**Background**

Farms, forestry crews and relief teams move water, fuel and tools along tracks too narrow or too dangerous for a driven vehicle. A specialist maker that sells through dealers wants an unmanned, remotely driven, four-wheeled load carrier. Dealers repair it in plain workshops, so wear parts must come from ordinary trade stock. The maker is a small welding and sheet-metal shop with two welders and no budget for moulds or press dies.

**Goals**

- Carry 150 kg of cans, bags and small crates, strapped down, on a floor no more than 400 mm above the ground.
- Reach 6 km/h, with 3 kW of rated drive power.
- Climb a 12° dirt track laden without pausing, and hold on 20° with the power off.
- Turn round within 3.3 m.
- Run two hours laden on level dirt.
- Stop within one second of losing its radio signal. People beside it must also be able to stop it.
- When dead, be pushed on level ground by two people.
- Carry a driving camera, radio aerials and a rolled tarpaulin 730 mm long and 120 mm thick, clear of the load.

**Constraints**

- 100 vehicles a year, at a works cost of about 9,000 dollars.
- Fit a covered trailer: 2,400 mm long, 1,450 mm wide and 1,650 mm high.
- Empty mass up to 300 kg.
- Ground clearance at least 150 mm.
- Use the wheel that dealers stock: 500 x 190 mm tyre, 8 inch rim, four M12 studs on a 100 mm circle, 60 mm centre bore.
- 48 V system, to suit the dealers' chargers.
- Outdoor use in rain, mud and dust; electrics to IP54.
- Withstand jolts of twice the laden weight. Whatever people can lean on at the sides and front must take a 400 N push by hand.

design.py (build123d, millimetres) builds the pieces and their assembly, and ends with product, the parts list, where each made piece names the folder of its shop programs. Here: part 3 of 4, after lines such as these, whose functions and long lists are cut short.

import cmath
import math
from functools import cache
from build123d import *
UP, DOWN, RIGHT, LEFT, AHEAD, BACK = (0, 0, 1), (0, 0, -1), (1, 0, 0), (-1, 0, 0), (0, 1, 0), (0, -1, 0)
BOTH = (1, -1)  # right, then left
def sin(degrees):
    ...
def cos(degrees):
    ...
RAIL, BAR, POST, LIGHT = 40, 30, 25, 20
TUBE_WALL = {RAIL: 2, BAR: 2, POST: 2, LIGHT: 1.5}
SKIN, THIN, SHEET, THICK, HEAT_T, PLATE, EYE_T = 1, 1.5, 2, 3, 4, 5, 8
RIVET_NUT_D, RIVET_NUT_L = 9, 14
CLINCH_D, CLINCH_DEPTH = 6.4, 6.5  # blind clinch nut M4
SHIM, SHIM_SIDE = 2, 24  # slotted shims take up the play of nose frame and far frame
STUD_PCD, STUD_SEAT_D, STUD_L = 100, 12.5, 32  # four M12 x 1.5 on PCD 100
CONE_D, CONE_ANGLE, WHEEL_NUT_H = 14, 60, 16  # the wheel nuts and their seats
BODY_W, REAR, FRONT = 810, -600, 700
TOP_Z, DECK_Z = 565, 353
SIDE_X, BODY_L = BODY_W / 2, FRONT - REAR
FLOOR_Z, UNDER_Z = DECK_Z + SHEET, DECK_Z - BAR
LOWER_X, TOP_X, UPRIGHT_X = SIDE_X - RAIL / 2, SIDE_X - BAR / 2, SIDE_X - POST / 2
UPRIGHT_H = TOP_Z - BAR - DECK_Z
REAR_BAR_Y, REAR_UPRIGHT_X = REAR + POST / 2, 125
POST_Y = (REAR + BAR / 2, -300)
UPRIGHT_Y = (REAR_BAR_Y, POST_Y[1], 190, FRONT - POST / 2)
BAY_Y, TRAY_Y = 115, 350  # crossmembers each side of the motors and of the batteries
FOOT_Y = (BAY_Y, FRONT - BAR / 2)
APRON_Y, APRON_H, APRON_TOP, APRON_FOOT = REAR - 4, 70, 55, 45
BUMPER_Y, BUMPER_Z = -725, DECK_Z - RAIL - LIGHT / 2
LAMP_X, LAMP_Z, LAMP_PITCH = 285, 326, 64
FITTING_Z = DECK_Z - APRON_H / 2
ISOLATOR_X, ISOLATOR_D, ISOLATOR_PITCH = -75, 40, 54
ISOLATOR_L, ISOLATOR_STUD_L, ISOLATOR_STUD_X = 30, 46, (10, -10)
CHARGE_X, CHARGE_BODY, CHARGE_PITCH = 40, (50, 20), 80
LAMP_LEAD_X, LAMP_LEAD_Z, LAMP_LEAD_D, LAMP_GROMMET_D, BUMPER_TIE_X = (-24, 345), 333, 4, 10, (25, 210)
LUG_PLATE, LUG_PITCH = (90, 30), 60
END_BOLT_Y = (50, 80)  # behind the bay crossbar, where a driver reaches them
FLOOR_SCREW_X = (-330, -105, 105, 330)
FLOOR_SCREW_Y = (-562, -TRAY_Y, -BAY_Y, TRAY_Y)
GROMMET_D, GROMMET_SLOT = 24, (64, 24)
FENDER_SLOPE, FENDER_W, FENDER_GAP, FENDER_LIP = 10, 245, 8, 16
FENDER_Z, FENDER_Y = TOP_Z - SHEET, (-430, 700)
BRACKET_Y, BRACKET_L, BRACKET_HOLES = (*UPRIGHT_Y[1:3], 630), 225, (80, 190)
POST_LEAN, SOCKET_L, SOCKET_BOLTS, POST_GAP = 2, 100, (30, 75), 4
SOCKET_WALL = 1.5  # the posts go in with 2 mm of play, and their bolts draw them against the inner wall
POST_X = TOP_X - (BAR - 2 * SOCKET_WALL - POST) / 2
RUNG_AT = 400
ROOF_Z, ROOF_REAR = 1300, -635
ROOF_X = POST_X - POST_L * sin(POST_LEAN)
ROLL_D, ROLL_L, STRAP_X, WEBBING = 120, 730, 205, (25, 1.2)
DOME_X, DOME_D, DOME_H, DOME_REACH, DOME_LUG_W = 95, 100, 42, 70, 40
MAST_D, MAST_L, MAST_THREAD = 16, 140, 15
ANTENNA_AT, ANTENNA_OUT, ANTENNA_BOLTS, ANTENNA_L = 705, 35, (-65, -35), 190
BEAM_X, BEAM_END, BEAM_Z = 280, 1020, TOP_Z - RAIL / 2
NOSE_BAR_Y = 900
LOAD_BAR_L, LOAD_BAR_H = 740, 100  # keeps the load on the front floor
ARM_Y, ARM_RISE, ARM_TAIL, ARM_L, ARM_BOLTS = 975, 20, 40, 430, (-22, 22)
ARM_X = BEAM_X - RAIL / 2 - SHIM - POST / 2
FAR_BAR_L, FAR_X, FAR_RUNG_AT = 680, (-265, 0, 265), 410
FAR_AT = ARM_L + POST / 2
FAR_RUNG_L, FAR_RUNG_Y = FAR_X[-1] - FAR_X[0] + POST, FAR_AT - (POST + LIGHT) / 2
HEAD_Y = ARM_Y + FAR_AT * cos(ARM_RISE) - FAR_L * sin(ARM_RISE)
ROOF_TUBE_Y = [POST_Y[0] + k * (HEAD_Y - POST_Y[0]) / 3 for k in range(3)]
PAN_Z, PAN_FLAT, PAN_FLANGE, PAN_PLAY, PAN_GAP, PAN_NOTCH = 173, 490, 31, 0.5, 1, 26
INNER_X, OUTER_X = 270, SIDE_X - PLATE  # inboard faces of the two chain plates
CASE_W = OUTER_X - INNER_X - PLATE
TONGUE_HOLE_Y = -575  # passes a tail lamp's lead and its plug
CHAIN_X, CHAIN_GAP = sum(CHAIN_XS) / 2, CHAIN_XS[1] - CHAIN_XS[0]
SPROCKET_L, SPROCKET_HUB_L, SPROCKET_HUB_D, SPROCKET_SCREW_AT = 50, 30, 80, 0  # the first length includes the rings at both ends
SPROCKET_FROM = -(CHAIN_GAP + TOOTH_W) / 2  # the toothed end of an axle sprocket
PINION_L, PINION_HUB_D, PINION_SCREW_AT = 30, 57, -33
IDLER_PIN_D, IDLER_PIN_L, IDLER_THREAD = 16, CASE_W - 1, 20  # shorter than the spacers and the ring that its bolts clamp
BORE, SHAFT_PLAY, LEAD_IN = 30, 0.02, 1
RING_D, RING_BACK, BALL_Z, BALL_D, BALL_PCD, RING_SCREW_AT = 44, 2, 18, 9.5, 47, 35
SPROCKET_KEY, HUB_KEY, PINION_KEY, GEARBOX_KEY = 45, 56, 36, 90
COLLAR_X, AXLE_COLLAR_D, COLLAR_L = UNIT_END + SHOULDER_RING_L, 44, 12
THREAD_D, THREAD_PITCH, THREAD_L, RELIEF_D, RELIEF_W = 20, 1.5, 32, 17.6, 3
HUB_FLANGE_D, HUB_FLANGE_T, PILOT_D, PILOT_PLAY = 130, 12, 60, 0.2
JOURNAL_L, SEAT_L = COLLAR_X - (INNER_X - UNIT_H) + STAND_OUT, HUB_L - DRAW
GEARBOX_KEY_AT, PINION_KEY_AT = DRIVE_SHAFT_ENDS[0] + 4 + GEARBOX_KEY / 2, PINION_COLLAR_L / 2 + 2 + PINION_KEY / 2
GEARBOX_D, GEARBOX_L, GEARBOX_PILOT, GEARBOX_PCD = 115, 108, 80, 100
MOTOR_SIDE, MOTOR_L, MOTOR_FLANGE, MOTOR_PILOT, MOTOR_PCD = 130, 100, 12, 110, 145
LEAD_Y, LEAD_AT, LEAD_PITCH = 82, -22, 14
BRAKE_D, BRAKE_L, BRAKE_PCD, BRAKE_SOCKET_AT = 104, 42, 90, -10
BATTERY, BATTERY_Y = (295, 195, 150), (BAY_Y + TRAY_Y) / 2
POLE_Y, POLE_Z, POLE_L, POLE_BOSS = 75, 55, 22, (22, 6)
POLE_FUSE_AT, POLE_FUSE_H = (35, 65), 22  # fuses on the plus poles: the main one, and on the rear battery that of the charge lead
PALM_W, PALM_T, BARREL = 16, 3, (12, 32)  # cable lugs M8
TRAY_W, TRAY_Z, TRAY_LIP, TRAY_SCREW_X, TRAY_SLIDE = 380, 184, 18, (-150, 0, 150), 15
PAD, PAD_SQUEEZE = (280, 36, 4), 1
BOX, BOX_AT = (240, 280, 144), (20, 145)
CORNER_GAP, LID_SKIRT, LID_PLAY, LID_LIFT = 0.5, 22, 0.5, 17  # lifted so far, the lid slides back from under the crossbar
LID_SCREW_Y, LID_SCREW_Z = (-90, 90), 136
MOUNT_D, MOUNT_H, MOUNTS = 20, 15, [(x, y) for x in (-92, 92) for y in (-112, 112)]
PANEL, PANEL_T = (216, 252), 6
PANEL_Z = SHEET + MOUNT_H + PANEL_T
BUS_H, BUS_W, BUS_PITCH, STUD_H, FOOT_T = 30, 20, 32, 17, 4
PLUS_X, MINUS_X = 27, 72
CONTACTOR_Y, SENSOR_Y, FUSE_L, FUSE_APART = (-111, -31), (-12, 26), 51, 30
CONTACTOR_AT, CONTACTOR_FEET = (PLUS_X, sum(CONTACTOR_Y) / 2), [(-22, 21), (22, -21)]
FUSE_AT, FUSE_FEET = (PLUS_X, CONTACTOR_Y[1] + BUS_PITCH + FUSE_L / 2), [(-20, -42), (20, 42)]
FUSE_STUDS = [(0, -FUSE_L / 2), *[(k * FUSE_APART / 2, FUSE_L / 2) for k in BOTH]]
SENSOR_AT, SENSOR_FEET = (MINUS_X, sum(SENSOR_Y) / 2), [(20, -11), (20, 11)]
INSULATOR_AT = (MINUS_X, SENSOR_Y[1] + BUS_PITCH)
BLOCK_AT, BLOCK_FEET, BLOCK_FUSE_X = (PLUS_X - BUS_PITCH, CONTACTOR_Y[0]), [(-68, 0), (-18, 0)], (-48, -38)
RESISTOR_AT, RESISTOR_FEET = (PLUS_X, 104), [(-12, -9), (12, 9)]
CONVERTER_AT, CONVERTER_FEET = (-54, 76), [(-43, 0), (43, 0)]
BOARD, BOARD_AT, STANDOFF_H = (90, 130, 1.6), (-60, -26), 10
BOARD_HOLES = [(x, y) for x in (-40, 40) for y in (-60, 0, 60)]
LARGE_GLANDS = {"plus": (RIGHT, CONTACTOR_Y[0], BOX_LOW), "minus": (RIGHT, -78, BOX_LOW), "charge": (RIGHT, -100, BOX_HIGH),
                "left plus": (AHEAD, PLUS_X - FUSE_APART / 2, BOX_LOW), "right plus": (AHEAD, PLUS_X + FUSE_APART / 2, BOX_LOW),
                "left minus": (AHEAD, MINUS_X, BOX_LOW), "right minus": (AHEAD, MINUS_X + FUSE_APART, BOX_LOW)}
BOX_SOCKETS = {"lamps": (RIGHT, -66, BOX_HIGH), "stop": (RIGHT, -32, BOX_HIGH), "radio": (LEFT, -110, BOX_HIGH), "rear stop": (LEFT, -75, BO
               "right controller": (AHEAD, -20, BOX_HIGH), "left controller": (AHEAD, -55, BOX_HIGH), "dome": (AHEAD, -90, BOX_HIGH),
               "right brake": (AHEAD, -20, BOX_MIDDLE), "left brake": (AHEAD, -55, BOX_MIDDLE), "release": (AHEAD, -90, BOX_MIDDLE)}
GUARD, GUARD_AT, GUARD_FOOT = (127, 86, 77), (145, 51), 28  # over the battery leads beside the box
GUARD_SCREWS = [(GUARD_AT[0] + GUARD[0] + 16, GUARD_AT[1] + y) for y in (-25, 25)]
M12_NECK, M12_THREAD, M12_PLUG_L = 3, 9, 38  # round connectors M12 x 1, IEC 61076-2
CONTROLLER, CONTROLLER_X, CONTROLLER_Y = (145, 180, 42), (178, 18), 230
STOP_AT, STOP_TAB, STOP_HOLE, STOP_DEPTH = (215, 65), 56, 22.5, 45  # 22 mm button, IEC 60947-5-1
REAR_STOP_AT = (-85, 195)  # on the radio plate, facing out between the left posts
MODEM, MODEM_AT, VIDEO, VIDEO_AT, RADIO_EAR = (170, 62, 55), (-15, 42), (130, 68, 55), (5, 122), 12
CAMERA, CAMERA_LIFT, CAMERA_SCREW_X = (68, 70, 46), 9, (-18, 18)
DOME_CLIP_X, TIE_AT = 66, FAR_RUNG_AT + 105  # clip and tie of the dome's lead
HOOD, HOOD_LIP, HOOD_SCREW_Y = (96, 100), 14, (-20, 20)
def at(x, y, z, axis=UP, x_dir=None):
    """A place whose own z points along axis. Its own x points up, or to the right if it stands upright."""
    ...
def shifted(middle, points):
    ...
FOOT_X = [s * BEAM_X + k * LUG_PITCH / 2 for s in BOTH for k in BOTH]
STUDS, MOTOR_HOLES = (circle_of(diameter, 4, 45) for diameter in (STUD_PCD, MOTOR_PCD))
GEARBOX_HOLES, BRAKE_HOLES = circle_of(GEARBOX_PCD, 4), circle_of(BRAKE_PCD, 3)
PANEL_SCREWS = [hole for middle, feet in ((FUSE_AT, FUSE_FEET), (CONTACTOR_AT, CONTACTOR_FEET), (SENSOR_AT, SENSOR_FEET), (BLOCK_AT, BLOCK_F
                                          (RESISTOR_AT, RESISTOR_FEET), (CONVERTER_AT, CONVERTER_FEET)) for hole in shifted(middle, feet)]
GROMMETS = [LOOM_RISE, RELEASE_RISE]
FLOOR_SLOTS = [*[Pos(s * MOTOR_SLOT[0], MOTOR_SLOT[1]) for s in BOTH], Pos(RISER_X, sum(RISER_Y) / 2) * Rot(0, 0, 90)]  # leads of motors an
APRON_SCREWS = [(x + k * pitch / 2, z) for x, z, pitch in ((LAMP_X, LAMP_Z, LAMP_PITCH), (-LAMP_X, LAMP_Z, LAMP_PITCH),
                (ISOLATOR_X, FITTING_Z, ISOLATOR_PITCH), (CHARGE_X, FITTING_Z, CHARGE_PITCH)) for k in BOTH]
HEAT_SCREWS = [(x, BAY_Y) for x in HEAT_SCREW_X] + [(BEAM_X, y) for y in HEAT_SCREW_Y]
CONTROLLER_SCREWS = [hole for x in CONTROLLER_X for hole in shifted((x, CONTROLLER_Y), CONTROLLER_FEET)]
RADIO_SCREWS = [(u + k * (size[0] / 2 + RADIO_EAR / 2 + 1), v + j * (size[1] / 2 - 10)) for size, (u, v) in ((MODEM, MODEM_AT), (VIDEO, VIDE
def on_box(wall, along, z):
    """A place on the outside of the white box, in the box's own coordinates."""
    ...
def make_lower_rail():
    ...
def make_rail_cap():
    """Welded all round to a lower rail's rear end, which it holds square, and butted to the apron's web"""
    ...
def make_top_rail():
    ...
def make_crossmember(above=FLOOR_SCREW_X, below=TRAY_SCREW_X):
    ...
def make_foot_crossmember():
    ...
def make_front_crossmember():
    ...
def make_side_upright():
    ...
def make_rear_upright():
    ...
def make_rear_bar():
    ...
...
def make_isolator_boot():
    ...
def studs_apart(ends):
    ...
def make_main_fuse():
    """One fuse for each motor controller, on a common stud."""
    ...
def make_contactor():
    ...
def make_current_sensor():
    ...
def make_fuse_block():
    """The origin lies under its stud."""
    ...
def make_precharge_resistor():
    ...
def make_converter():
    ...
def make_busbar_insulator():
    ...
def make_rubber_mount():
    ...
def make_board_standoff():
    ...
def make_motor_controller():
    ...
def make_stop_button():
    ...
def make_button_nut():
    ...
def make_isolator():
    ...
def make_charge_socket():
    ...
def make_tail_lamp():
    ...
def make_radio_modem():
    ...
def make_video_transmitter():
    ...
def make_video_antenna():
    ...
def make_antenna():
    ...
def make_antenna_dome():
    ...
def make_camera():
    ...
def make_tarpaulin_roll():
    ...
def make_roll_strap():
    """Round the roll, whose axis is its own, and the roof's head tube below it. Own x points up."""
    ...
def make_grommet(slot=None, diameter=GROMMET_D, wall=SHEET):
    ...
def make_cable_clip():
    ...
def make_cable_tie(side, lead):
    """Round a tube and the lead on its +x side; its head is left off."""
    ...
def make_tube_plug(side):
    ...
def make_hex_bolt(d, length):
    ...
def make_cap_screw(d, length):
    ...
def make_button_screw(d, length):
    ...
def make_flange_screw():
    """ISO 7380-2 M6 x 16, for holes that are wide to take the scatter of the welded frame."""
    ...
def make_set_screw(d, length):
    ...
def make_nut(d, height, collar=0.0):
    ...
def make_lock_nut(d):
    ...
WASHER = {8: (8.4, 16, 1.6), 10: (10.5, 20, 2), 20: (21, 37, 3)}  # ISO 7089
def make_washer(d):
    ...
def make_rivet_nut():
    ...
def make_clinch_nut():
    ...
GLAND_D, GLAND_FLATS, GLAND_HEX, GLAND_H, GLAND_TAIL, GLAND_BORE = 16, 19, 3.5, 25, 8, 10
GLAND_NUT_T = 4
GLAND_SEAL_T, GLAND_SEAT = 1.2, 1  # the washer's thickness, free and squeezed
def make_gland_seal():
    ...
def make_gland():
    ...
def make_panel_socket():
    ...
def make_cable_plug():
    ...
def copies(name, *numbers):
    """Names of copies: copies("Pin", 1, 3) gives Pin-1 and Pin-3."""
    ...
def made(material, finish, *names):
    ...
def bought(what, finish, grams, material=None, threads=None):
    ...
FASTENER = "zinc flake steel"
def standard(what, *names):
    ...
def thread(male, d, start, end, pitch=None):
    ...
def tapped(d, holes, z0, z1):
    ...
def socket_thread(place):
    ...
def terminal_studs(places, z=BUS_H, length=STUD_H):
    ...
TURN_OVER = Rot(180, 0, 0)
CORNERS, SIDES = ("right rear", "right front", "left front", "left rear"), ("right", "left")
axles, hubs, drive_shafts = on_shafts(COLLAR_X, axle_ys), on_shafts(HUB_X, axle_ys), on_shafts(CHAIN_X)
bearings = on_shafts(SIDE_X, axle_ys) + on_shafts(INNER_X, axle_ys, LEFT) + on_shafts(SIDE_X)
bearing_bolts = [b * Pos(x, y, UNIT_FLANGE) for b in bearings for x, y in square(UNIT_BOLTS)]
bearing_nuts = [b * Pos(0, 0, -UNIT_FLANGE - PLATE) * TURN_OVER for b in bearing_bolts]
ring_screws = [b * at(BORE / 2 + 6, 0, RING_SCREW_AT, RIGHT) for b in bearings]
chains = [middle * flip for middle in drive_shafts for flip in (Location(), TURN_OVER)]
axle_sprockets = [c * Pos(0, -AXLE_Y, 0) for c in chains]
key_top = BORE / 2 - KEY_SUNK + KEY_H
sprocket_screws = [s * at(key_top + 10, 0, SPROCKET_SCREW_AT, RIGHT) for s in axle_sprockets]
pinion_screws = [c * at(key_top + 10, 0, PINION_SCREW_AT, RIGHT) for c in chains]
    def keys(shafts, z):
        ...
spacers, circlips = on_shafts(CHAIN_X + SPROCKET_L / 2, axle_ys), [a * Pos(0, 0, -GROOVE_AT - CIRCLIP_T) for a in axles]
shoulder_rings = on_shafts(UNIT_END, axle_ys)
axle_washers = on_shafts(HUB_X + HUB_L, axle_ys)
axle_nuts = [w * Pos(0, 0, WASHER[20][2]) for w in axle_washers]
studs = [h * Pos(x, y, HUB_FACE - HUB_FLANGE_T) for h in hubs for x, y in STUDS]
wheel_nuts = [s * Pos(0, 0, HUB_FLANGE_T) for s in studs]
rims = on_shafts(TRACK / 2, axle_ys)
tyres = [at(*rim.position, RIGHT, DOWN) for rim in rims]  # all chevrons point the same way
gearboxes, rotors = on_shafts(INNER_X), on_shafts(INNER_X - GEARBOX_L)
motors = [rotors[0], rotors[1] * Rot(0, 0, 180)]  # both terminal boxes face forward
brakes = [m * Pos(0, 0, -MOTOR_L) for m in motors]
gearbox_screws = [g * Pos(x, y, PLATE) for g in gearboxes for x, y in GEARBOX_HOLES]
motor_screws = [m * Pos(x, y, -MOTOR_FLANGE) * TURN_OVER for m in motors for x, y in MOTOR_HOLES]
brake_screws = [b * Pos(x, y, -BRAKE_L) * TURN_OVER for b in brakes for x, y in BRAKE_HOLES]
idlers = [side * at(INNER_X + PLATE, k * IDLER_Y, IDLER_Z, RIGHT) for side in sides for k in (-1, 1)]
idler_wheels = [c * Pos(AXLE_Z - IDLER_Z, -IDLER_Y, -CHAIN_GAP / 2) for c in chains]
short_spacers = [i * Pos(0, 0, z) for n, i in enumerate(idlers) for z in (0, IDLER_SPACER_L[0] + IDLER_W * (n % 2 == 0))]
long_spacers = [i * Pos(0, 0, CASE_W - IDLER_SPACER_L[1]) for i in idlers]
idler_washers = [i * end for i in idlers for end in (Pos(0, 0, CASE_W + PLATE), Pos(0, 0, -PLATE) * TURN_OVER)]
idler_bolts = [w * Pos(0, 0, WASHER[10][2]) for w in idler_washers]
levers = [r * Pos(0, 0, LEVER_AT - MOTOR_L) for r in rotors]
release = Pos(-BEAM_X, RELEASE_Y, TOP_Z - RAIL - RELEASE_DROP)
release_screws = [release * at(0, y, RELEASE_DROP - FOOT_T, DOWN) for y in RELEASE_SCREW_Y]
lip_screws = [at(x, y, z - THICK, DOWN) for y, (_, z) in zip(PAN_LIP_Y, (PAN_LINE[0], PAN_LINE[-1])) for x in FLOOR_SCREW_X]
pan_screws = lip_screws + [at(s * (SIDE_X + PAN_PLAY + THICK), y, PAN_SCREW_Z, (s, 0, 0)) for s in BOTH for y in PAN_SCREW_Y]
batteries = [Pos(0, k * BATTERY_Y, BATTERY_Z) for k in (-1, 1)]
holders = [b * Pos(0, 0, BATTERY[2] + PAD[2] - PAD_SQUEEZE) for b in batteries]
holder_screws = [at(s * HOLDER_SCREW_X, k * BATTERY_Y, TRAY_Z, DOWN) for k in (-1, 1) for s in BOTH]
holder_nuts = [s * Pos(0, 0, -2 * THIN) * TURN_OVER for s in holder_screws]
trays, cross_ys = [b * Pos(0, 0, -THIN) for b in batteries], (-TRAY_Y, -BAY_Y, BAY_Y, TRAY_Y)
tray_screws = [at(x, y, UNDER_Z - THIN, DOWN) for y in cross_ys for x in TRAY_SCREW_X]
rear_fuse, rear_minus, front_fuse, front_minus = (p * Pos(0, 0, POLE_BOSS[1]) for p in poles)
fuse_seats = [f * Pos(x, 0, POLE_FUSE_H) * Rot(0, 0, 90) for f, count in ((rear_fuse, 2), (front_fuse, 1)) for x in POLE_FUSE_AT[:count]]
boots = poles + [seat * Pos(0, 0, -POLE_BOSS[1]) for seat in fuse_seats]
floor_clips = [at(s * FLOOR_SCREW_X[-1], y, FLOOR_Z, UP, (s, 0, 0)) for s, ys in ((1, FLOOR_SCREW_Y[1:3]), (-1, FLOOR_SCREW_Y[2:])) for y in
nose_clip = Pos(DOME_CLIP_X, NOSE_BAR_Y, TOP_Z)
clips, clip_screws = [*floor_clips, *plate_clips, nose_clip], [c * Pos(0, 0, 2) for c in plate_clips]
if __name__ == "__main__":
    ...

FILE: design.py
    floor_screws = [Pos(x, y, FLOOR_Z + 2 * any(abs(c.position.X - x) + abs(c.position.Y - y) < 1 for c in floor_clips)) for y in FLOOR_SCREW_Y for x in FLOOR_SCREW_X]
    foot_bolts = [Pos(x, y, FLOOR_Z + THICK) for y in FOOT_Y for x in FOOT_X]
    grommets = [Pos(x, y, DECK_Z) for x, y in GROMMETS]
    slot_grommets = [Pos(0, 0, DECK_Z) * slot for slot in FLOOR_SLOTS]
    fenders = [Pos(s * SIDE_X, 0, FENDER_Z) * Rot(0, s * FENDER_SLOPE, 0) for s in BOTH]
    brackets = [f * at(0, y, -POST / 2, (s, 0, 0)) for s, f in zip(BOTH, fenders) for y in BRACKET_Y]
    fender_screws = [b * at(POST / 2 + SHEET, 0, z, RIGHT) for b in brackets for z in BRACKET_HOLES]
    post_sockets, posts = ([at(s * x, y, TOP_Z, (-s * sin(POST_LEAN), 0, cos(POST_LEAN)), (s * cos(POST_LEAN), 0, sin(POST_LEAN))) for s in BOTH for y in POST_Y]
                           for x in (TOP_X, POST_X))
    antenna_post, video_post = posts[2:]
    post_bolts = [p * at(POST / 2, 0, z, RIGHT) for p in posts for z in SOCKET_BOLTS]
    post_washers = [b * Pos(0, 0, -POST - SOCKET_WALL - SHEET * (b.position.X < 0)) * TURN_OVER for b in post_bolts]
    post_nuts = [w * Pos(0, 0, WASHER[8][2]) for w in post_washers]
    far = Pos(0, ARM_Y, BEAM_Z) * Rot(ARM_RISE, 0, 0)
    arm_bolts = [far * at(s * (BEAM_X + RAIL / 2), y, 0, (s, 0, 0)) for s in BOTH for y in ARM_BOLTS]
    arm_nuts = [b * Pos(0, 0, -RAIL - SHIM - POST) * TURN_OVER for b in arm_bolts]
    long_sleeves, post_sleeves = arm_bolts, post_bolts
    short_sleeves = arm_shims = [b * Pos(0, 0, -RAIL - SHIM) for b in arm_bolts]
    feet = [Pos(s * BEAM_X, y, FLOOR_Z) for y in FOOT_Y for s in BOTH]
    crossbar_end = SIDE_X - BAR - SHIM - THICK
    end_plates = [at(x, BAY_Y, BEAM_Z, RIGHT, AHEAD) for x in (crossbar_end, -crossbar_end - THICK)]
    load_bar = at(0, FOOT_Y[1] - (BAR + LIGHT) / 2, FLOOR_Z + LOAD_BAR_H - LIGHT / 2, RIGHT)
    caps = [at(s * ROOF_X, y, ROOF_Z - THICK, UP, AHEAD) for s in BOTH for y in POST_Y] + [Pos(x, HEAD_Y, ROOF_Z - THICK) for x in FAR_X]
    dome_lug = Pos(DOME_X, HEAD_Y + DOME_REACH, ROOF_Z - PLATE)
    crossbar_bolts = [at(s * crossbar_end, y, TOP_Z - BAR / 2, (-s, 0, 0)) for s in BOTH for y in END_BOLT_Y]
    shims = [b * Pos(0, 0, -THICK - SHIM) for b in crossbar_bolts]
    roof_screws = [c * Pos(k * LUG_PITCH / 2, 0, 0) * TURN_OVER for c in caps for k in BOTH]
    mast = dome_lug * Pos(0, 0, PLATE)
    dome, mast_screw = mast * Pos(0, 0, MAST_L), [dome_lug * TURN_OVER]
    roll_z = ROOF_Z + LIGHT + ROLL_D / 2
    rail_caps = [at(s * LOWER_X, REAR, DECK_Z - RAIL / 2, BACK) for s in BOTH]
    rail_plugs = [at(s * LOWER_X, FRONT, DECK_Z - RAIL / 2, AHEAD) for s in BOTH] + [at(s * BEAM_X, BEAM_END, BEAM_Z, AHEAD) for s in BOTH]
    bar_plugs = [at(s * TOP_X, y, TOP_Z - BAR / 2, way) for s in BOTH for y, way in ((REAR, BACK), (FRONT, AHEAD))]
    post_plugs = [far * at(s * FAR_BAR_L / 2, FAR_AT, 0, (s, 0, 0)) for s in BOTH] + [far * at(s * ARM_X, -ARM_TAIL, 0, BACK) for s in BOTH]
    post_plugs += [b * Pos(0, 0, BRACKET_L) for b in brackets]
    light_plugs = [at(s * SIDE_X, BUMPER_Y, BUMPER_Z, (s, 0, 0)) for s in BOTH] + [
        at(s * ROOF_X, y, ROOF_Z + LIGHT / 2, way) for s in BOTH for y, way in ((ROOF_REAR, BACK), (HEAD_Y + LIGHT / 2, AHEAD))]
    light_plugs += [far * at(s * FAR_RUNG_L / 2, FAR_RUNG_Y, FAR_RUNG_AT, (s, 0, 0)) for s in BOTH]
    light_plugs += [load_bar * at(0, 0, k * LOAD_BAR_L / 2, (0, 0, k)) for k in BOTH]

    # White box
    box = Pos(*BOX_AT, FLOOR_Z)
    guard_screws = [Pos(x, y, FLOOR_Z + SHEET) for x, y in GUARD_SCREWS]
    panel = box * Pos(0, 0, PANEL_Z)
    lid = box * Pos(0, 0, LID_Z) * Rot(0, 180, 0)
    mounts = [box * Pos(x, y, SHEET) for x, y in MOUNTS]
    mount_screws = [panel * Pos(x, y, 0) for x, y in MOUNTS]
    panel_screws = [panel * Pos(x, y, FOOT_T) for x, y in PANEL_SCREWS]
    insulators = [panel * Pos(*INSULATOR_AT)]
    fuse_in, *fuse_outs = shifted(FUSE_AT, FUSE_STUDS)
    busbars = [panel * Pos(x, y, BUS_H) * Rot(0, 0, turn) for x, y, turn in (
        (PLUS_X - BUS_PITCH / 2, CONTACTOR_Y[0], 90), (PLUS_X, CONTACTOR_Y[1] + BUS_PITCH / 2, 0), (MINUS_X, SENSOR_Y[1] + BUS_PITCH / 2, 0))]

    def on_stud(x, y, barred, turn=0):
        return panel * Pos(x, y, BUS_H + THICK * barred) * Rot(0, 0, turn)

    bar_nuts = [on_stud(*stud, True) for stud in (BLOCK_AT, (PLUS_X, CONTACTOR_Y[1]), fuse_in)]
    board = panel * Pos(*BOARD_AT, STANDOFF_H)
    standoffs = [board * Pos(x, y, -STANDOFF_H) for x, y in BOARD_HOLES]
    board_screws = [board * Pos(x, y, BOARD[2]) for x, y in BOARD_HOLES]
    inlet = {name: box * on_box(*place) * Pos(0, 0, GLAND_SEAT) for name, place in BOX_INLETS.items()}
    large_glands, panel_sockets = [inlet[name] for name in LARGE_GLANDS], [inlet[name] for name in BOX_SOCKETS]
    gland_seals = large_glands + panel_sockets
    gland_nuts = [g * Pos(0, 0, -GLAND_SEAT - SHEET) * TURN_OVER for g in gland_seals]
    plug = {name: inlet[name] * Pos(0, 0, GLAND_HEX + M12_NECK) for name in BOX_SOCKETS}
    for side, motor, brake in zip(SIDES, motors, brakes):
        plug[f"{side} encoder"] = motor * Pos(0, LEAD_Y, LEAD_AT + M12_NECK)
        plug[f"{side} coil"] = brake * at(0, BRAKE_D / 2 + M12_NECK, BRAKE_SOCKET_AT, AHEAD)
    plugs = list(plug.values())
    lid_screws = [box * on_box(wall, y, LID_SCREW_Z) * Pos(0, 0, LID_PLAY + SHEET) for wall in (RIGHT, LEFT) for y in LID_SCREW_Y]
    clinch_nuts = [s * Pos(0, 0, -2 * SHEET - LID_PLAY) * TURN_OVER for s in lid_screws]

    # Controllers, apron fittings, radios and camera
    heat_top = TOP_Z + HEAT_T
    heat_screws = [Pos(x, y, heat_top) for x, y in HEAT_SCREWS]
    controllers = [Pos(x, CONTROLLER_Y, heat_top) for x in CONTROLLER_X]

    controller_screws = [Pos(x, y, heat_top + 5) for x, y in CONTROLLER_SCREWS]
    controller_nuts = [at(x, y, TOP_Z, DOWN) for x, y in CONTROLLER_SCREWS]
    lamps = [at(s * LAMP_X, APRON_Y, LAMP_Z, BACK, RIGHT) for s in BOTH]
    isolator, charge_socket = (at(x, APRON_Y, FITTING_Z, BACK, RIGHT) for x in (ISOLATOR_X, CHARGE_X))
    isolator_boot = isolator * Pos(0, 0, -ISOLATOR_L / 2) * TURN_OVER
    switch_out, switch_in = (isolator * Pos(x, 0, -ISOLATOR_L) * TURN_OVER * Rot(0, 0, 180 * (x < 0)) for x in ISOLATOR_STUD_X)
    apron_grommets = [at(x, APRON_Y + THICK, LAMP_LEAD_Z, BACK) for x in LAMP_LEAD_X]
    plate_grommets = [at(s * (INNER_X + PLATE), TONGUE_HOLE_Y, LAMP_Z, (-s, 0, 0)) for s in BOTH]
    bumper_ties = [at(x, BUMPER_Y, BUMPER_Z, RIGHT, DOWN) for x in BUMPER_TIE_X]
    apron_screws = [at(x, APRON_Y - FOOT_T, z, BACK) for x, z in APRON_SCREWS]
    apron_nuts = [at(x, APRON_Y + THICK, z, AHEAD) for x, z in APRON_SCREWS]
    radio_plate = Pos(-TOP_X, sum(POST_Y) / 2, TOP_Z) * Rot(0, POST_LEAN, 0) * at(BAR / 2, 0, 0, RIGHT, AHEAD)
    modem, video = (radio_plate * Pos(*middle, SHEET) for middle in (MODEM_AT, VIDEO_AT))
    stop_buttons = [Pos(*STOP_AT, heat_top), radio_plate * Pos(*REAR_STOP_AT) * TURN_OVER]
    button_nuts = [b * Pos(0, 0, -thickness) * TURN_OVER for b, thickness in zip(stop_buttons, (HEAT_T, SHEET))]
    radio_screws = [radio_plate * Pos(u, v, SHEET + FOOT_T) for u, v in RADIO_SCREWS]
    radio_nuts = [radio_plate * Pos(u, v, 0) * TURN_OVER for u, v in RADIO_SCREWS]
    antenna_brackets = [post * at(POST / 2, 0, ANTENNA_AT, RIGHT, DOWN) for post in posts[2:]]
    antennas = [post * Pos(POST / 2 + ANTENNA_OUT, 0, ANTENNA_AT) for post in posts[2:]]
    antenna, video_antenna = antennas
    antenna_nuts = [a * Pos(0, 0, -PLATE) * TURN_OVER for a in antennas]
    antenna_screws = [b * Pos(-z, 0, PLATE) for b in antenna_brackets for z in ANTENNA_BOLTS]
    camera_bracket = Pos(0, NOSE_BAR_Y, TOP_Z)
    camera = camera_bracket * Pos(0, 0, CAMERA_LIFT + CAMERA[2] / 2)
    bracket_screws = [camera_bracket * Pos(x, 0, SHEET) for x in CAMERA_SCREW_X]
    camera_screws = [camera * at(s * (CAMERA[0] / 2 + SHEET), 0, 0, (s, 0, 0)) for s in BOTH] + [camera * Pos(0, y, CAMERA[2] / 2 + SHEET) for y in HOOD_SCREW_Y]

    # Cable lugs by the diameter of their cable, each under a nut of its own
    LUG_SIZES = {10: ("Large", 25), 8: ("Medium", 16), 6: ("Small", 6)}
    lugs = {10: {"plus": on_stud(PLUS_X, CONTACTOR_Y[0], True), "minus": on_stud(MINUS_X, SENSOR_Y[0], False, -90), "switch in": switch_in, "switch out": switch_out,
                 "rear plus": fuse_seats[0], "rear minus": rear_minus, "front plus": fuse_seats[2], "front minus": front_minus},
            8: {"right plus": on_stud(*fuse_outs[0], False, 90), "left plus": on_stud(*fuse_outs[1], False, 90),
                "right minus": on_stud(MINUS_X, SENSOR_Y[1], True, 55), "left minus": on_stud(*INSULATOR_AT, True, 90)},
            6: {"charge": fuse_seats[1]}}
    lug = {name: (place, d, f"{LUG_SIZES[d][0]} cable lug-{n}") for d, some in lugs.items() for n, (name, place) in enumerate(some.items(), 1)}
    terminal_nuts = [place * Pos(0, 0, PALM_T) for place in (*[place for place, *_ in lug.values()], rear_fuse, front_fuse)] + bar_nuts

    # Rivet nuts, each with the copy that holds it
    member_at = dict(zip((*FLOOR_SCREW_Y, *FOOT_Y), ["Apron-1", *copies("Crossmember", 1, 2, 3), "Foot crossmember-1", "Front crossmember-1"]))
    chassis_nuts = [(Pos(x, y, DECK_Z), member_at[y]) for ys, xs in ((FLOOR_SCREW_Y, FLOOR_SCREW_X), (FOOT_Y, FOOT_X)) for y in ys for x in xs]
    chassis_nuts += [(at(x, y, UNDER_Z, DOWN), member_at[y]) for y in cross_ys for x in TRAY_SCREW_X]
    chassis_nuts += [(s * Pos(0, 0, -THICK), "Apron-1" if s.position.Y < 0 else "Front crossmember-1") for s in lip_screws]
    floor_nuts = [(Pos(x, y, FLOOR_Z), "Floor-1") for x, y in shifted(BOX_AT, MOUNTS) + GUARD_SCREWS]
    nose_nuts = [(Pos(x, y, TOP_Z), "Right beam-1" if x == BEAM_X else "Bay crossbar-1") for x, y in HEAT_SCREWS]
    nose_nuts += [(Pos(x, NOSE_BAR_Y, TOP_Z), "Nose crossbar-1") for x in (*CAMERA_SCREW_X, DOME_CLIP_X)]
    nose_nuts += [(s * Pos(0, 0, -FOOT_T), "Left beam-1") for s in release_screws]
    chassis_nuts += [(s * Pos(0, 0, -SHEET), f"Fender bracket-{n // 2 + 1}") for n, s in enumerate(fender_screws)]
    chassis_nuts += [(shim, f"Top rail-{n // 2 + 1}") for n, shim in enumerate(shims)]
    post_rivet_nuts = [(s * Pos(0, 0, -PLATE), f"Antenna post-{n // 2 + 1}") for n, s in enumerate(antenna_screws)]
    roof_nuts = [(s * Pos(0, 0, -THICK), tube) for s, tube in zip(roof_screws, ["Roof rail-1"] * 4 + ["Roof rail-2"] * 4 + ["Roof head tube-1"] * 6)]
    nuts_of = {"chassis": chassis_nuts, "floor": floor_nuts, "nose frame": nose_nuts, "left posts": post_rivet_nuts, "roof": roof_nuts}
    rivet_nuts, rivet_nut_holders, rivet_nut_groups = zip(*[(place, holder, name) for name, nuts in nuts_of.items() for place, holder in nuts])

    def all_of(places, piece):
        return [place * piece for place in places]

    assembly = Compound(children=[
        *all_of([at(s * LOWER_X, REAR, DECK_Z - RAIL / 2, AHEAD) for s in BOTH], make_lower_rail()),  # Lower rail
        *all_of([at(0, y, DECK_Z - BAR / 2, RIGHT) for y in FLOOR_SCREW_Y[1:]], make_crossmember()),  # Crossmember
        at(0, FOOT_Y[0], DECK_Z - BAR / 2, RIGHT) * make_foot_crossmember(),  # Foot crossmember-1
        at(0, FOOT_Y[1], DECK_Z - BAR / 2, RIGHT) * make_front_crossmember(),  # Front crossmember-1
        at(0, APRON_Y, FITTING_Z, AHEAD, RIGHT) * make_apron(),  # Apron-1
        *all_of(rail_caps, make_rail_cap()),  # Rail cap
        *all_of([at(x, 0, 0, RIGHT, AHEAD) for x in (OUTER_X, -OUTER_X - PLATE)], make_outer_chain_plate()),  # Outer chain plate
        *all_of([at(x, 0, 0, RIGHT, AHEAD) for x in (INNER_X, -INNER_X - PLATE)], make_inner_chain_plate()),  # Inner chain plate
        *all_of([at(s * UPRIGHT_X, y, DECK_Z, UP, (-s, 0, 0)) for s in BOTH for y in UPRIGHT_Y], make_side_upright()),  # Side upright
        *all_of([at(s * (SIDE_X - POST), (REAR + FRONT) / 2, DECK_Z + UPRIGHT_H / 2, (-s, 0, 0), AHEAD) for s in BOTH], make_side_panel()),  # Side panel
        *all_of([at(s * TOP_X, REAR, TOP_Z - BAR / 2, AHEAD, (-s, 0, 0)) for s in BOTH], make_top_rail()),  # Top rail
        *all_of([at(s * REAR_UPRIGHT_X, REAR_BAR_Y, DECK_Z, UP, BACK) for s in BOTH], make_rear_upright()),  # Rear upright
        at(BAR - SIDE_X, REAR_BAR_Y, TOP_Z - POST / 2, RIGHT) * make_rear_bar(),  # Rear bar-1
        *all_of([at(s * REAR_UPRIGHT_X, BUMPER_Y + LIGHT / 2, BUMPER_Z, AHEAD) for s in BOTH], make_inner_stub()),  # Inner stub
        *all_of([at(s * (SIDE_X - BAR / 2), BUMPER_Y + LIGHT / 2, BUMPER_Z, AHEAD) for s in BOTH], make_outer_stub()),  # Outer stub
        at(0, BUMPER_Y, BUMPER_Z, RIGHT) * make_bumper(),  # Bumper-1
        *all_of(post_sockets, make_post_socket()),  # Post socket
        *all_of(brackets, make_fender_bracket()),  # Fender bracket
        *all_of([at(x, FRONT, DECK_Z - RAIL / 2, RIGHT, AHEAD) for x in (SIDE_X, -SIDE_X - EYE_T)], make_towing_eye()),  # Towing eye
        at(0, BAY_Y, BEAM_Z, RIGHT) * make_bay_crossbar(),  # Bay crossbar-1
        at(BEAM_X, BAY_Y + RAIL / 2, BEAM_Z, AHEAD) * make_right_beam(),  # Right beam-1
        at(-BEAM_X, BAY_Y + RAIL / 2, BEAM_Z, AHEAD) * make_left_beam(),  # Left beam-1
        at(0, NOSE_BAR_Y, BEAM_Z, RIGHT) * make_nose_crossbar(),  # Nose crossbar-1
        *all_of([foot * at(0, 0, THICK, UP, BACK) for foot in feet], make_bay_upright()),  # Bay upright
        load_bar * make_load_bar(),  # Load bar-1
        *all_of(feet, make_bolt_plate()),  # Bolt plate
        *all_of(end_plates, make_end_plate()),  # End plate
        *all_of(shims, make_shim()),  # Crossbar shim
        *all_of(arm_shims, make_shim()),  # Arm shim
        *all_of(caps, make_bolt_plate()),  # Cap plate
        dome_lug * make_dome_lug(),  # Dome lug-1
        *all_of([far * at(s * ARM_X, 0, 0, AHEAD) for s in BOTH], make_far_arm()),  # Far arm
        *all_of(long_sleeves, make_long_sleeve()),  # Long sleeve
        *all_of(short_sleeves, make_short_sleeve()),  # Short sleeve
        far * at(0, FAR_AT, 0, RIGHT) * make_far_crossbar(),  # Far crossbar-1
        *all_of([far * at(x, FAR_AT, 0, UP, AHEAD) for x in FAR_X], make_far_upright()),  # Far upright
        far * at(0, FAR_RUNG_Y, FAR_RUNG_AT, RIGHT) * make_far_rung(),  # Far rung-1
        *all_of(posts[:2], make_post()),  # Post
        *all_of(posts[2:], make_antenna_post()),  # Antenna post
        *all_of(post_sleeves, make_short_sleeve()),  # Post sleeve
        *all_of([posts[n] * at(0, s * POST / 2, RUNG_AT, (0, s, 0)) for n, s in ((0, 1), (2, -1))], make_post_rung()),  # Post rung
        *all_of([at(s * ROOF_X, ROOF_REAR, ROOF_Z + LIGHT / 2, AHEAD) for s in BOTH], make_roof_rail()),  # Roof rail
        *all_of([at(LIGHT / 2 - ROOF_X, y, ROOF_Z + LIGHT / 2, RIGHT) for y in ROOF_TUBE_Y], make_roof_tube()),  # Roof tube
        at(0, HEAD_Y, ROOF_Z + LIGHT / 2, RIGHT) * make_roof_head_tube(),  # Roof head tube-1
        Pos(0, 0, DECK_Z) * make_floor(),  # Floor-1
        fenders[0] * make_right_fender(),  # Right fender-1
        fenders[1] * make_left_fender(),  # Left fender-1
        Pos(0, 0, PAN_Z - THICK) * make_belly_pan(),  # Belly pan-1
        *all_of(trays, make_battery_tray()),  # Battery tray
        *all_of(holders, make_battery_holder()),  # Battery holder
        *all_of([h * Pos(0, 0, -PAD[2]) for h in holders], make_battery_pad()),  # Battery pad
        *all_of(axles, make_axle()),  # Axle
        *all_of(spacers, make_axle_spacer()),  # Axle spacer
        *all_of(shoulder_rings, make_shoulder_ring()),  # Shoulder ring
        *all_of([s * Pos(0, 0, -SPROCKET_L / 2) for s in axle_sprockets], make_short_sprocket_ring()),  # Short sprocket ring
        *all_of([s * Pos(0, 0, SPROCKET_FROM + SPROCKET_HUB_L) for s in axle_sprockets], make_long_sprocket_ring()),  # Long sprocket ring
        *all_of(hubs, make_wheel_hub()),  # Wheel hub
        *all_of(drive_shafts, make_drive_shaft()),  # Drive shaft
        *all_of([i * Pos(0, 0, (CASE_W - IDLER_PIN_L) / 2) for i in idlers], make_idler_pin()),  # Idler pin
        *all_of(short_spacers, make_short_idler_spacer()),  # Short idler spacer
        *all_of(long_spacers, make_long_idler_spacer()),  # Long idler spacer
        box * make_electronics_box(),  # Electronics box-1
        box * at(0, BOX[1] / 2, 0, BACK, RIGHT) * make_box_front_wall(),  # Box front wall-1
        box * at(0, SHEET - BOX[1] / 2, 0, BACK, RIGHT) * make_box_rear_wall(),  # Box rear wall-1
        lid * make_box_lid(),  # Box lid-1
        lid * Pos(0, 0, SHEET) * make_lid_gasket(),  # Lid gasket-1
        panel * Pos(0, 0, -PANEL_T) * make_mounting_panel(),  # Mounting panel-1
        Pos(*GUARD_AT, FLOOR_Z) * make_lead_guard(),  # Lead guard-1
        *all_of(busbars, make_busbar()),  # Busbar
        board * make_control_board(),  # Control board-1
        Pos(0, 0, TOP_Z) * make_heat_plate(),  # Heat plate-1
        radio_plate * make_radio_plate(),  # Radio plate-1
        *all_of(antenna_brackets, make_antenna_bracket()),  # Antenna bracket
        camera_bracket * make_camera_bracket(),  # Camera bracket-1
        camera * Pos(0, 0, CAMERA[2] / 2) * make_camera_hood(),  # Camera hood-1
        mast * make_dome_mast(),  # Dome mast-1
        *all_of(tyres, make_tyre()),  # Tyre
        *all_of(rims, make_rim()),  # Rim
        *all_of(studs, make_wheel_stud()),  # Wheel stud
        *all_of(wheel_nuts, make_wheel_nut()),  # Wheel nut
        *all_of([c * Pos(0, 0, -CHAIN_GAP / 2) for c in chains], make_chain()),  # Chain
        *all_of(axle_sprockets, make_axle_sprocket()),  # Axle sprocket
        *all_of(chains, make_drive_sprocket()),  # Drive sprocket
        *all_of(idler_wheels, make_idler_sprocket()),  # Idler sprocket
        *all_of(idler_wheels, make_idler_inner_ring()),  # Idler inner ring
        *all_of(circlips, make_circlip()),  # Circlip
        *all_of(bearings, make_bearing_housing()),  # Bearing housing
        *all_of(bearings, make_bearing_inner_ring()),  # Bearing inner ring
        *all_of(keys(axles, CHAIN_X - COLLAR_X), make_key(SPROCKET_KEY)),  # Sprocket key
        *all_of(keys(hubs, SEAT_L / 2), make_key(HUB_KEY)),  # Hub key
        *all_of(keys(drive_shafts, PINION_KEY_AT), make_key(PINION_KEY)),  # Drive sprocket key
        *all_of(keys(drive_shafts, GEARBOX_KEY_AT), make_key(GEARBOX_KEY)),  # Gearbox key
        *all_of(gearboxes, make_gearbox_housing()),  # Gearbox housing
        *all_of(gearboxes, make_gearbox_output()),  # Gearbox output
        *all_of(gearboxes, make_gearbox_input()),  # Gearbox input
        *all_of(motors, make_motor_housing()),  # Motor housing
        *all_of(motors, make_motor_stator()),  # Motor stator
        *all_of(rotors, make_motor_rotor()),  # Motor rotor
        *all_of(brakes, make_brake_body()),  # Brake body
        *all_of([r * Pos(0, 0, -MOTOR_L) for r in rotors], make_brake_disc()),  # Brake disc
        *all_of(levers, make_brake_lever()),  # Brake lever
        release * make_release_housing(),  # Release housing-1
        release * make_release_handle(),  # Release handle-1
        *all_of(batteries, make_battery()),  # Battery
        rear_fuse * make_pole_fuse(2),  # Rear pole fuse-1
        front_fuse * make_pole_fuse(1),  # Front pole fuse-1
        *all_of(lugs[10].values(), make_cable_lug(10)),  # Large cable lug
        *all_of(lugs[8].values(), make_cable_lug(8)),  # Medium cable lug
        *all_of(lugs[6].values(), make_cable_lug(6)),  # Small cable lug
        *all_of(boots, make_battery_boot()),  # Battery boot
        isolator_boot * make_isolator_boot(),  # Isolator boot-1
        panel * Pos(*FUSE_AT) * make_main_fuse(),  # Main fuse-1
        panel * Pos(*CONTACTOR_AT) * make_contactor(),  # Contactor-1
        panel * Pos(*SENSOR_AT) * make_current_sensor(),  # Current sensor-1
        panel * Pos(*BLOCK_AT) * make_fuse_block(),  # Fuse block-1
        panel * Pos(*RESISTOR_AT) * make_precharge_resistor(),  # Precharge resistor-1
        panel * Pos(*CONVERTER_AT) * make_converter(),  # Converter-1
        *all_of(insulators, make_busbar_insulator()),  # Busbar insulator
        *all_of(mounts, make_rubber_mount()),  # Rubber mount
        *all_of(standoffs, make_board_standoff()),  # Board standoff
        *all_of(controllers, make_motor_controller()),  # Motor controller
        *all_of(stop_buttons, make_stop_button()),  # Stop button
        *all_of(button_nuts, make_button_nut()),  # Button nut
        isolator * make_isolator(),  # Isolator-1
        charge_socket * make_charge_socket(),  # Charge socket-1
        *all_of(lamps, make_tail_lamp()),  # Tail lamp
        modem * make_radio_modem(),  # Radio modem-1
        video * make_video_transmitter(),  # Video transmitter-1
        video_antenna * make_video_antenna(),  # Video antenna-1
        antenna * make_antenna(),  # Antenna-1
        dome * make_antenna_dome(),  # Antenna dome-1
        camera * make_camera(),  # Camera-1
        at(0, HEAD_Y, roll_z, RIGHT) * make_tarpaulin_roll(),  # Tarpaulin roll-1
        *all_of([at(s * STRAP_X, HEAD_Y, roll_z, RIGHT) for s in BOTH], make_roll_strap()),  # Roll strap
        *all_of(grommets, make_grommet()),  # Grommet
        *all_of(slot_grommets, make_grommet(GROMMET_SLOT)),  # Oval grommet
        *all_of(apron_grommets, make_grommet(diameter=LAMP_GROMMET_D, wall=THICK)),  # Apron grommet
        *all_of(plate_grommets, make_grommet(wall=PLATE)),  # Plate grommet
        *all_of(clips, make_cable_clip()),  # Cable clip
        far * Pos(0, FAR_AT, TIE_AT) * make_cable_tie(POST, 6),  # Cable tie-1
        *all_of(bumper_ties, make_cable_tie(LIGHT, LAMP_LEAD_D)),  # Bumper tie
        *all_of(large_glands, make_gland()),  # Large gland
        *all_of(panel_sockets, make_panel_socket()),  # Panel socket
        *all_of(plugs, make_cable_plug()),  # Cable plug
        *all_of(gland_seals, make_gland_seal()),  # Large gland seal
        *all_of(gland_nuts, make_nut(GLAND_D, GLAND_NUT_T)),  # Large gland nut
        *all_of(rail_plugs, make_tube_plug(RAIL)),  # Tube plug 40
        *all_of(bar_plugs, make_tube_plug(BAR)),  # Tube plug 30
        *all_of(post_plugs, make_tube_plug(POST)),  # Tube plug 25
        *all_of(light_plugs, make_tube_plug(LIGHT)),  # Tube plug 20
        *all_of(rivet_nuts, make_rivet_nut()),  # Rivet nut
        *all_of(clinch_nuts, make_clinch_nut()),  # Clinch nut
        *all_of(bearing_bolts, make_hex_bolt(10, 35)),  # Bearing bolt
        *all_of(bearing_nuts, make_lock_nut(10)),  # Bearing nut
        *all_of(ring_screws, make_set_screw(6, 6)),  # Ring set screw, thread lock
        *all_of(sprocket_screws, make_set_screw(8, 10)),  # Axle sprocket set screw, thread lock
        *all_of(pinion_screws, make_set_screw(8, 10)),  # Drive sprocket set screw, thread lock
        *all_of(axle_washers, make_washer(20)),  # Axle washer
        *all_of(axle_nuts, make_lock_nut(20)),  # Axle nut
        *all_of(gearbox_screws, make_cap_screw(10, 20)),  # Gearbox screw, thread lock
        *all_of(motor_screws, make_cap_screw(8, 25)),  # Motor screw, thread lock
        *all_of(brake_screws, make_cap_screw(5, 50)),  # Brake screw, thread lock
        *all_of(idler_washers, make_washer(10)),  # Idler washer
        *all_of(idler_bolts, make_hex_bolt(10, 25)),  # Idler bolt, thread lock
        *all_of(clip_screws, make_button_screw(5, 8)),  # Clip screw, thread lock
        nose_clip * Pos(0, 0, 2) * make_flange_screw(),  # Nose clip screw, thread lock-1
        *all_of(pan_screws, make_flange_screw()),  # Pan screw, thread lock
        *all_of(release_screws, make_flange_screw()),  # Release screw, thread lock
        *all_of(holder_screws, make_button_screw(6, 12)),  # Holder screw
        *all_of(holder_nuts, make_lock_nut(6)),  # Holder nut
        *all_of(tray_screws, make_flange_screw()),  # Tray screw, thread lock
        *all_of(floor_screws, make_flange_screw()),  # Floor screw, thread lock
        *all_of(foot_bolts, make_flange_screw()),  # Foot bolt, thread lock
        *all_of(crossbar_bolts, make_flange_screw()),  # Crossbar bolt, thread lock
        *all_of(fender_screws, make_flange_screw()),  # Fender screw, thread lock
        *all_of(post_washers, make_washer(8)),  # Post washer
        *all_of(post_bolts, make_cap_screw(8, 45)),  # Post bolt
        *all_of(post_nuts, make_lock_nut(8)),  # Post nut
        *all_of(arm_bolts, make_hex_bolt(8, 80)),  # Arm bolt
        *all_of(arm_nuts, make_lock_nut(8)),  # Arm nut
        *all_of(roof_screws, make_flange_screw()),  # Roof screw, thread lock

        *all_of(mast_screw, make_button_screw(6, 16)),  # Mast screw, thread lock
        *all_of(mount_screws, make_button_screw(6, 12)),  # Mount screw, thread lock
        *all_of(guard_screws, make_flange_screw()),  # Guard screw, thread lock
        *all_of(panel_screws, make_button_screw(4, 10)),  # Panel screw, thread lock
        *all_of(terminal_nuts, make_lock_nut(8)),  # Terminal nut
        *all_of(board_screws, make_button_screw(3, 6)),  # Board screw, thread lock
        *all_of(lid_screws, make_button_screw(4, 10)),  # Lid screw, thread lock
        *all_of(heat_screws, make_flange_screw()),  # Heat plate screw, thread lock
        *all_of(controller_screws, make_button_screw(5, 16)),  # Controller screw
        *all_of(controller_nuts, make_lock_nut(5)),  # Controller nut
        *all_of(apron_screws, make_button_screw(5, 16)),  # Apron screw
        *all_of(apron_nuts, make_lock_nut(5)),  # Apron nut
        *all_of(radio_screws, make_button_screw(5, 16)),  # Radio screw
        *all_of(radio_nuts, make_lock_nut(5)),  # Radio nut
        *all_of(antenna_nuts, make_nut(16, 8)),  # Antenna nut, thread lock
        *all_of(antenna_screws, make_button_screw(6, 16)),  # Antenna bracket screw, thread lock
        *all_of(bracket_screws, make_button_screw(6, 16)),  # Camera bracket screw, thread lock
        *all_of(camera_screws, make_button_screw(4, 10)),  # Camera screw, thread lock
    ])

    STEEL, ALUMINIUM = "mild steel S235", "aluminium 5052-H32"
    GREY_GREEN, DARK_GREEN, PALE = "#9aa69a paint", "#5d665a paint", "#d5ddd0 paint"
    WHEEL = "wheel: chevron tyre 20 x 7.5-8 with tube on a steel rim 5.50 x 8, 4 x PCD 100"
    BEARING_UNIT = "flanged ball bearing unit UCF206, sealed on both sides"
    GEARBOX = "two-stage planetary gearbox 25:1, size 115, hollow keyed output, 230 N m rated, 360 N m peak"
    MOTOR = "brushless motor 48 V 1500 W 3000 rpm, 4.8 N m rated, 14.4 N m peak, with Hall encoder and thermistor, IP65"
    BRAKE = "enclosed spring-applied brake 8 N m with hand release lever, 12 V 18 W, IP65"
    RELEASE = "ratchet hand lever for a Bowden cable, 31 mm of pull, with a 10 A switch that opens when it is pulled, IP67"
    IDLER = "idler sprocket 10B-1, 14 teeth, on a sealed ball bearing, bore 16.2"
    pieces = {
        **made(STEEL, GREY_GREEN, "Lower rail", "Crossmember", "Foot crossmember", "Front crossmember", "Apron", "Rail cap", "Outer chain plate", "Inner chain plate",
               "Side upright", "Side panel", "Top rail", "Rear upright", "Rear bar", "Inner stub", "Outer stub", "Bumper", "Post socket", "Fender bracket",
               "Towing eye", "Bay crossbar", "Right beam", "Left beam", "Nose crossbar", "Bay upright", "Load bar", "Bolt plate", "End plate", "Long sleeve", "Lead guard"),
        **made(STEEL, DARK_GREEN, "Far arm", "Far crossbar", "Far upright", "Far rung", "Post", "Antenna post", "Post rung", "Short sleeve",
               "Roof rail", "Roof tube", "Roof head tube", "Dome lug", "Antenna bracket"),
        "Cap plate": {"folder": "bolt_plate", "material": STEEL, "finish": DARK_GREEN},
        "Post sleeve": {"folder": "short_sleeve", "material": STEEL, "finish": DARK_GREEN},
        **dict.fromkeys(("Crossbar shim", "Arm shim"), {"folder": "shim", "material": STEEL, "finish": "zinc steel"}),
        **made("steel DC01", "black paint", "Battery holder"),
        **made(STEEL, "black paint", "Battery tray"),
        **made(ALUMINIUM, PALE, "Floor", "Right fender", "Left fender", "Camera hood"),
        **made(ALUMINIUM, "white paint", "Electronics box", "Box front wall", "Box rear wall", "Box lid"),
        **made(ALUMINIUM, "black paint", "Belly pan", "Heat plate", "Radio plate", "Camera bracket"),
        **made("foam", "black foam", "Battery pad", "Lid gasket"),
        **made("alloy steel 42CrMo4", "zinc steel", "Axle"),
        **made("steel C45", "zinc steel", "Wheel hub", "Drive shaft", "Idler pin"),
        **made("aluminium 6061-T6", "black anodised aluminium", "Dome mast"),
        **made(STEEL, "zinc steel", "Axle spacer", "Shoulder ring", "Short sprocket ring", "Long sprocket ring", "Short idler spacer", "Long idler spacer"),
        **made(ALUMINIUM, "aluminium", "Mounting panel"),
        **made("copper", "tin", "Busbar"),
        **made("FR4", "green", "Control board"),
        "Tyre": bought(WHEEL, "#3b404a rubber", 5600, "rubber"),
        "Rim": bought(WHEEL, GREY_GREEN, 3000, "steel"),
        "Wheel stud": bought("knurled wheel stud M12 x 1.5 x 32", "zinc steel", 38, "steel", [thread(True, 12, (0, 0, HUB_FLANGE_T - 1), (0, 0, STUD_L), 1.5)]),
        "Wheel nut": bought("wheel nut M12 x 1.5 with a 60 degree cone", "zinc steel", 22, "steel", [thread(False, 12, (0, 0, 1), (0, 0, WHEEL_NUT_H), 1.5)]),
        "Axle nut": bought("lock nut ISO 10512, M20 x 1.5", FASTENER, 65, "steel", [thread(False, THREAD_D, (0, 0, 0), (0, 0, 15), THREAD_PITCH)]),
        "Circlip": {**bought("circlip DIN 471, 30 x 1.5", "blackened steel", 3, "spring steel"), "flexible": True},
        "Chain": bought("roller chain 10B-1, 76 links with connecting link", "blackened steel", 1140, "steel"),
        "Idler sprocket": bought(IDLER, "zinc steel", 250, "steel"),
        "Idler inner ring": bought(IDLER, "steel", 50, "steel"),
        "Axle sprocket": bought("sprocket 10B-1, 24 teeth, C45 with hardened teeth, hub on one side, 30 long, bore 30 with keyway", "blackened steel", 1400, "steel",
                                [thread(False, 8, (SPROCKET_HUB_D / 2, 0, SPROCKET_SCREW_AT), (key_top, 0, SPROCKET_SCREW_AT))]),
        "Drive sprocket": bought("sprocket 10B-1, 15 teeth, hardened, bore 30 with keyway", "blackened steel", 530, "steel",
                                 [thread(False, 8, (PINION_HUB_D / 2, 0, PINION_SCREW_AT), (key_top, 0, PINION_SCREW_AT))]),
        "Bearing housing": bought(BEARING_UNIT, "#2f5a46 paint", 880, "cast iron"),
        "Bearing inner ring": bought(BEARING_UNIT, "steel", 220, "steel", [thread(False, 6, (RING_D / 2, 0, RING_SCREW_AT), (BORE / 2, 0, RING_SCREW_AT))]),
        **{name: bought(f"parallel key DIN 6885 A 8 x 7 x {length}", "steel", round(0.42 * length), "steel")
           for name, length in (("Sprocket key", SPROCKET_KEY), ("Hub key", HUB_KEY), ("Drive sprocket key", PINION_KEY), ("Gearbox key", GEARBOX_KEY))},
        "Gearbox housing": bought(GEARBOX, "aluminium", 3800, "aluminium", tapped(10, GEARBOX_HOLES, 0, -17) + tapped(8, MOTOR_HOLES, -GEARBOX_L, 16 - GEARBOX_L)),
        "Gearbox output": bought(GEARBOX, "steel", 1500, "steel"),
        "Gearbox input": bought(GEARBOX, "steel", 500, "steel"),
        "Motor housing": bought(MOTOR, "black paint", 1500, "aluminium", tapped(5, BRAKE_HOLES, -MOTOR_L, 10 - MOTOR_L) + [socket_thread(Pos(0, LEAD_Y, LEAD_AT))]),
        "Motor stator": bought(MOTOR, "copper", 2400, "steel"),
        "Motor rotor": bought(MOTOR, "steel", 1900, "steel"),
        "Brake body": bought(BRAKE, "zinc steel", 1500, "steel", [socket_thread(at(0, BRAKE_D / 2, BRAKE_SOCKET_AT, AHEAD))]),
        "Brake lever": bought(BRAKE, "zinc steel", 130, "steel"),
        "Release housing": bought(RELEASE, "black paint", 220, "aluminium"),
        "Release handle": bought(RELEASE, "black paint", 130, "aluminium"),
        "Brake disc": bought(BRAKE, "dark grey", 200, "steel"),
        "Battery": bought("LiFePO4 battery 24 V 60 Ah, 220 A peak, with protection board and thermistor, M8 terminals, sealed to IP67", "#25303d plastic", 16000, None,
                          [thread(True, 8, *[(BATTERY[0] / 2 + out, k * POLE_Y, POLE_Z) for out in (POLE_BOSS[1], POLE_L)]) for k in BOTH]),
        **{name: bought(f"terminal fuse holder with {fuses}, 58 V", "black plastic", 60 * count, None,
                        terminal_studs([(x, 0) for x in POLE_FUSE_AT[:count]], POLE_FUSE_H, POLE_L - POLE_BOSS[1]))
           for name, fuses, count in (("Rear pole fuse", "fuses of 125 A and 30 A", 2), ("Front pole fuse", "a fuse of 125 A", 1))},
        **{f"{size} cable lug": bought(f"crimp lug {area} mm2, M8, with heat-shrink sleeve", "tin", 2 * d - 4, "copper") for d, (size, area) in LUG_SIZES.items()},
        "Battery boot": bought("rubber terminal boot with side outlet, 22 mm", "black rubber", 5, "rubber EPDM"),
        "Isolator boot": bought("rubber rear cap for the isolator, with two side outlets", "black rubber", 12, "rubber EPDM"),
        "Main fuse": bought("two MEGA fuses 80 A 70 V in a twin holder", "black plastic", 170, None, terminal_studs(FUSE_STUDS)),
        "Contactor": bought("sealed contactor 200 A, coil 12 V 6 W", "black plastic", 400, None, terminal_studs(studs_apart(CONTACTOR_Y))),
        "Current sensor": bought("Hall current sensor 250 A, 3.3 V", "blue plastic", 90, None, terminal_studs(studs_apart(SENSOR_Y))),
        "Fuse block": bought("blade fuse block 58 V with a minus rail: converter 5 A, precharge 1 A", "black plastic", 60, None, terminal_studs([(0, 0)])),
        "Precharge resistor": bought("aluminium-clad resistor 100 ohm 25 W", "gold", 20),
        "Converter": bought("DC converter 48 V to 12 V 10 A, potted", "aluminium", 280),
        "Busbar insulator": bought("standoff insulator 30 mm with studs M8 and M6", "red plastic", 30, None,
                                   [thread(True, 8, (0, 0, BUS_H), (0, 0, BUS_H + STUD_H)), thread(True, 6, (0, 0, 0), (0, 0, -6))]),
        "Rubber mount": bought("vibration mount 20 x 15, M6 male and female", "black rubber", 18, None,
                               [thread(True, 6, (0, 0, 0), (0, 0, -14)), thread(False, 6, (0, 0, MOUNT_H), (0, 0, MOUNT_H - 8))]),
        "Board standoff": bought("hexagon standoff M3 x 10, male and female", "brass", 2, "brass",
                                 [thread(True, 3, (0, 0, 0), (0, 0, -6)), thread(False, 3, (0, 0, STANDOFF_H), (0, 0, STANDOFF_H - 6))]),
        "Motor controller": bought("brushless motor controller 48 V, 40 A lasting, 120 A peak, set to 80 A, CAN, with overvoltage clamp, IP66", "#232a45 paint", 1300, "aluminium"),
        "Stop button": bought("latching emergency stop button 22 mm, 10 A, IP67", "#b8261c plastic", 60, None, [thread(True, 22, (0, 0, 0), (0, 0, -16), 1.5)]),
        "Button nut": bought("panel nut M22 x 1.5", "black plastic", 4, None, [thread(False, 22, (0, 0, 0), (0, 0, 7), 1.5)]),
        "Isolator": bought("battery isolator switch 48 V 200 A, IP67", "#b85a48 plastic", 180, None,
                           [thread(True, 8, (x, 0, -ISOLATOR_L), (x, 0, -ISOLATOR_STUD_L)) for x in ISOLATOR_STUD_X]),
        "Charge socket": bought("touch-proof charge socket 48 V 50 A in a panel housing with dust cap, and a 10 A contact that the plug opens", "#23608f plastic", 120),
        "Tail lamp": bought("LED marker lamp 12 V 1 W, IP67", "#f2dedb plastic", 35),
        "Radio modem": bought("radio modem 12 V 8 W, IP67", "#4f4b52 paint", 600, "aluminium"),
        "Video transmitter": bought("video transmitter 12 V 6 W, IP67", "#4f4b52 paint", 480, "aluminium"),
        "Video antenna": bought("video antenna with an M16 bulkhead socket", "white plastic", 40, None, [thread(True, 16, (0, 0, 0), (0, 0, -18), 1.5)]),
        "Antenna": bought("glass-fibre rod antenna with an M16 bulkhead socket", "#bcc6bc plastic", 220, None, [thread(True, 16, (0, 0, 0), (0, 0, -18), 1.5)]),
        "Antenna dome": bought("satellite positioning receiver in a dome, 5 V 0.4 W", "white plastic", 150, None, [thread(True, 6, (0, 0, 0), (0, 0, -12))]),
        "Camera": bought("driving camera 12 V 3 W, IP67", "black paint", 260, "aluminium", tapped(4, [(0, y) for y in HOOD_SCREW_Y], CAMERA[2] / 2, CAMERA[2] / 2 - 10)
                         + [thread(False, 4, (s * CAMERA[0] / 2, 0, 0), (s * (CAMERA[0] / 2 - 10), 0, 0)) for s in BOTH]),
        "Tarpaulin roll": bought("tarpaulin 0.73 x 6 m, rolled", "#141c2a fabric", 1400, "fabric"),
        "Roll strap": bought("webbing strap 25 mm", "#59615a fabric", 15, "fabric"),
        "Grommet": bought("rubber grommet for a 24 mm hole", "black rubber", 3, "rubber EPDM"),
        "Oval grommet": bought("rubber grommet for a 64 x 24 mm slot", "black rubber", 6, "rubber EPDM"),
        "Apron grommet": bought("rubber grommet for a 10 mm hole", "black rubber", 1, "rubber EPDM"),
        "Plate grommet": bought("rubber grommet for a 24 mm hole in 5 mm plate", "black rubber", 3, "rubber EPDM"),
        "Cable clip": bought("nylon P-clip 15 mm, UV-stable", "black plastic", 3, "PA6"),
        "Cable tie": bought("nylon cable tie 4.8 mm, UV-stable", "black plastic", 1, "PA6"),
        "Bumper tie": bought("nylon cable tie 4.8 mm, UV-stable, white", "white plastic", 1, "PA6"),
        "Large gland": {"bought": f"GLAND M{GLAND_D}", "finish": "black plastic"},
        "Panel socket": bought("keyed panel socket M12 with pigtail, M16 mount, IP67", "black plastic", 12, None,
                               [thread(True, GLAND_D, (0, 0, 0), (0, 0, -GLAND_TAIL), 1.5), socket_thread(Pos(0, 0, GLAND_HEX))]),
        "Cable plug": bought("keyed cable plug M12, IP67", "black plastic", 12, None, [thread(False, 12, (0, 0, 0), (0, 0, M12_THREAD), 1)]),
        "Large gland seal": bought(f"sealing washer for a gland M{GLAND_D}", "black rubber", 0.2, "rubber EPDM"),
        "Large gland nut": bought(f"gland nut M{GLAND_D} x 1.5", "black plastic", 1, "PA6", [thread(False, GLAND_D, (0, 0, 0), (0, 0, GLAND_NUT_T), 1.5)]),
        **{f"Tube plug {side}": bought(f"ribbed plug for square tube {side} x {side}", "black plastic", side // 6, "LDPE") for side in TUBE_WALL},
        "Rivet nut": bought("knurled flush rivet nut M6", "zinc steel", 4, "steel", [thread(False, 6, (0, 0, 0), (0, 0, -RIVET_NUT_L))]),
        "Clinch nut": bought("blind self-clinching nut M4", "zinc steel", 3, "steel", [thread(False, 4, (0, 0, -1.4), (0, 0, CLINCH_DEPTH))]),
        **standard("ISO4017 M10x35", "Bearing bolt"),
        **standard("ISO4017 M10x25", "Idler bolt, thread lock"),
        **standard("ISO4017 M8x80", "Arm bolt"),
        **standard("ISO4762 M8x45", "Post bolt"),
        **standard("ISO4762 M10x20", "Gearbox screw, thread lock"),
        **standard("ISO4762 M8x25", "Motor screw, thread lock"),
        **standard("ISO4762 M5x50", "Brake screw, thread lock"),
        **dict.fromkeys(("Tray screw, thread lock", "Floor screw, thread lock", "Fender screw, thread lock", "Heat plate screw, thread lock", "Pan screw, thread lock",
                         "Foot bolt, thread lock", "Crossbar bolt, thread lock", "Roof screw, thread lock", "Nose clip screw, thread lock", "Release screw, thread lock",
                         "Guard screw, thread lock"),
                        bought("flanged button head screw M6 x 16", FASTENER, 5, "steel", [thread(True, 6, (0, 0, 0), (0, 0, -16))])),
        **standard("ISO7380 M6x16", "Antenna bracket screw, thread lock", "Mast screw, thread lock", "Camera bracket screw, thread lock"),
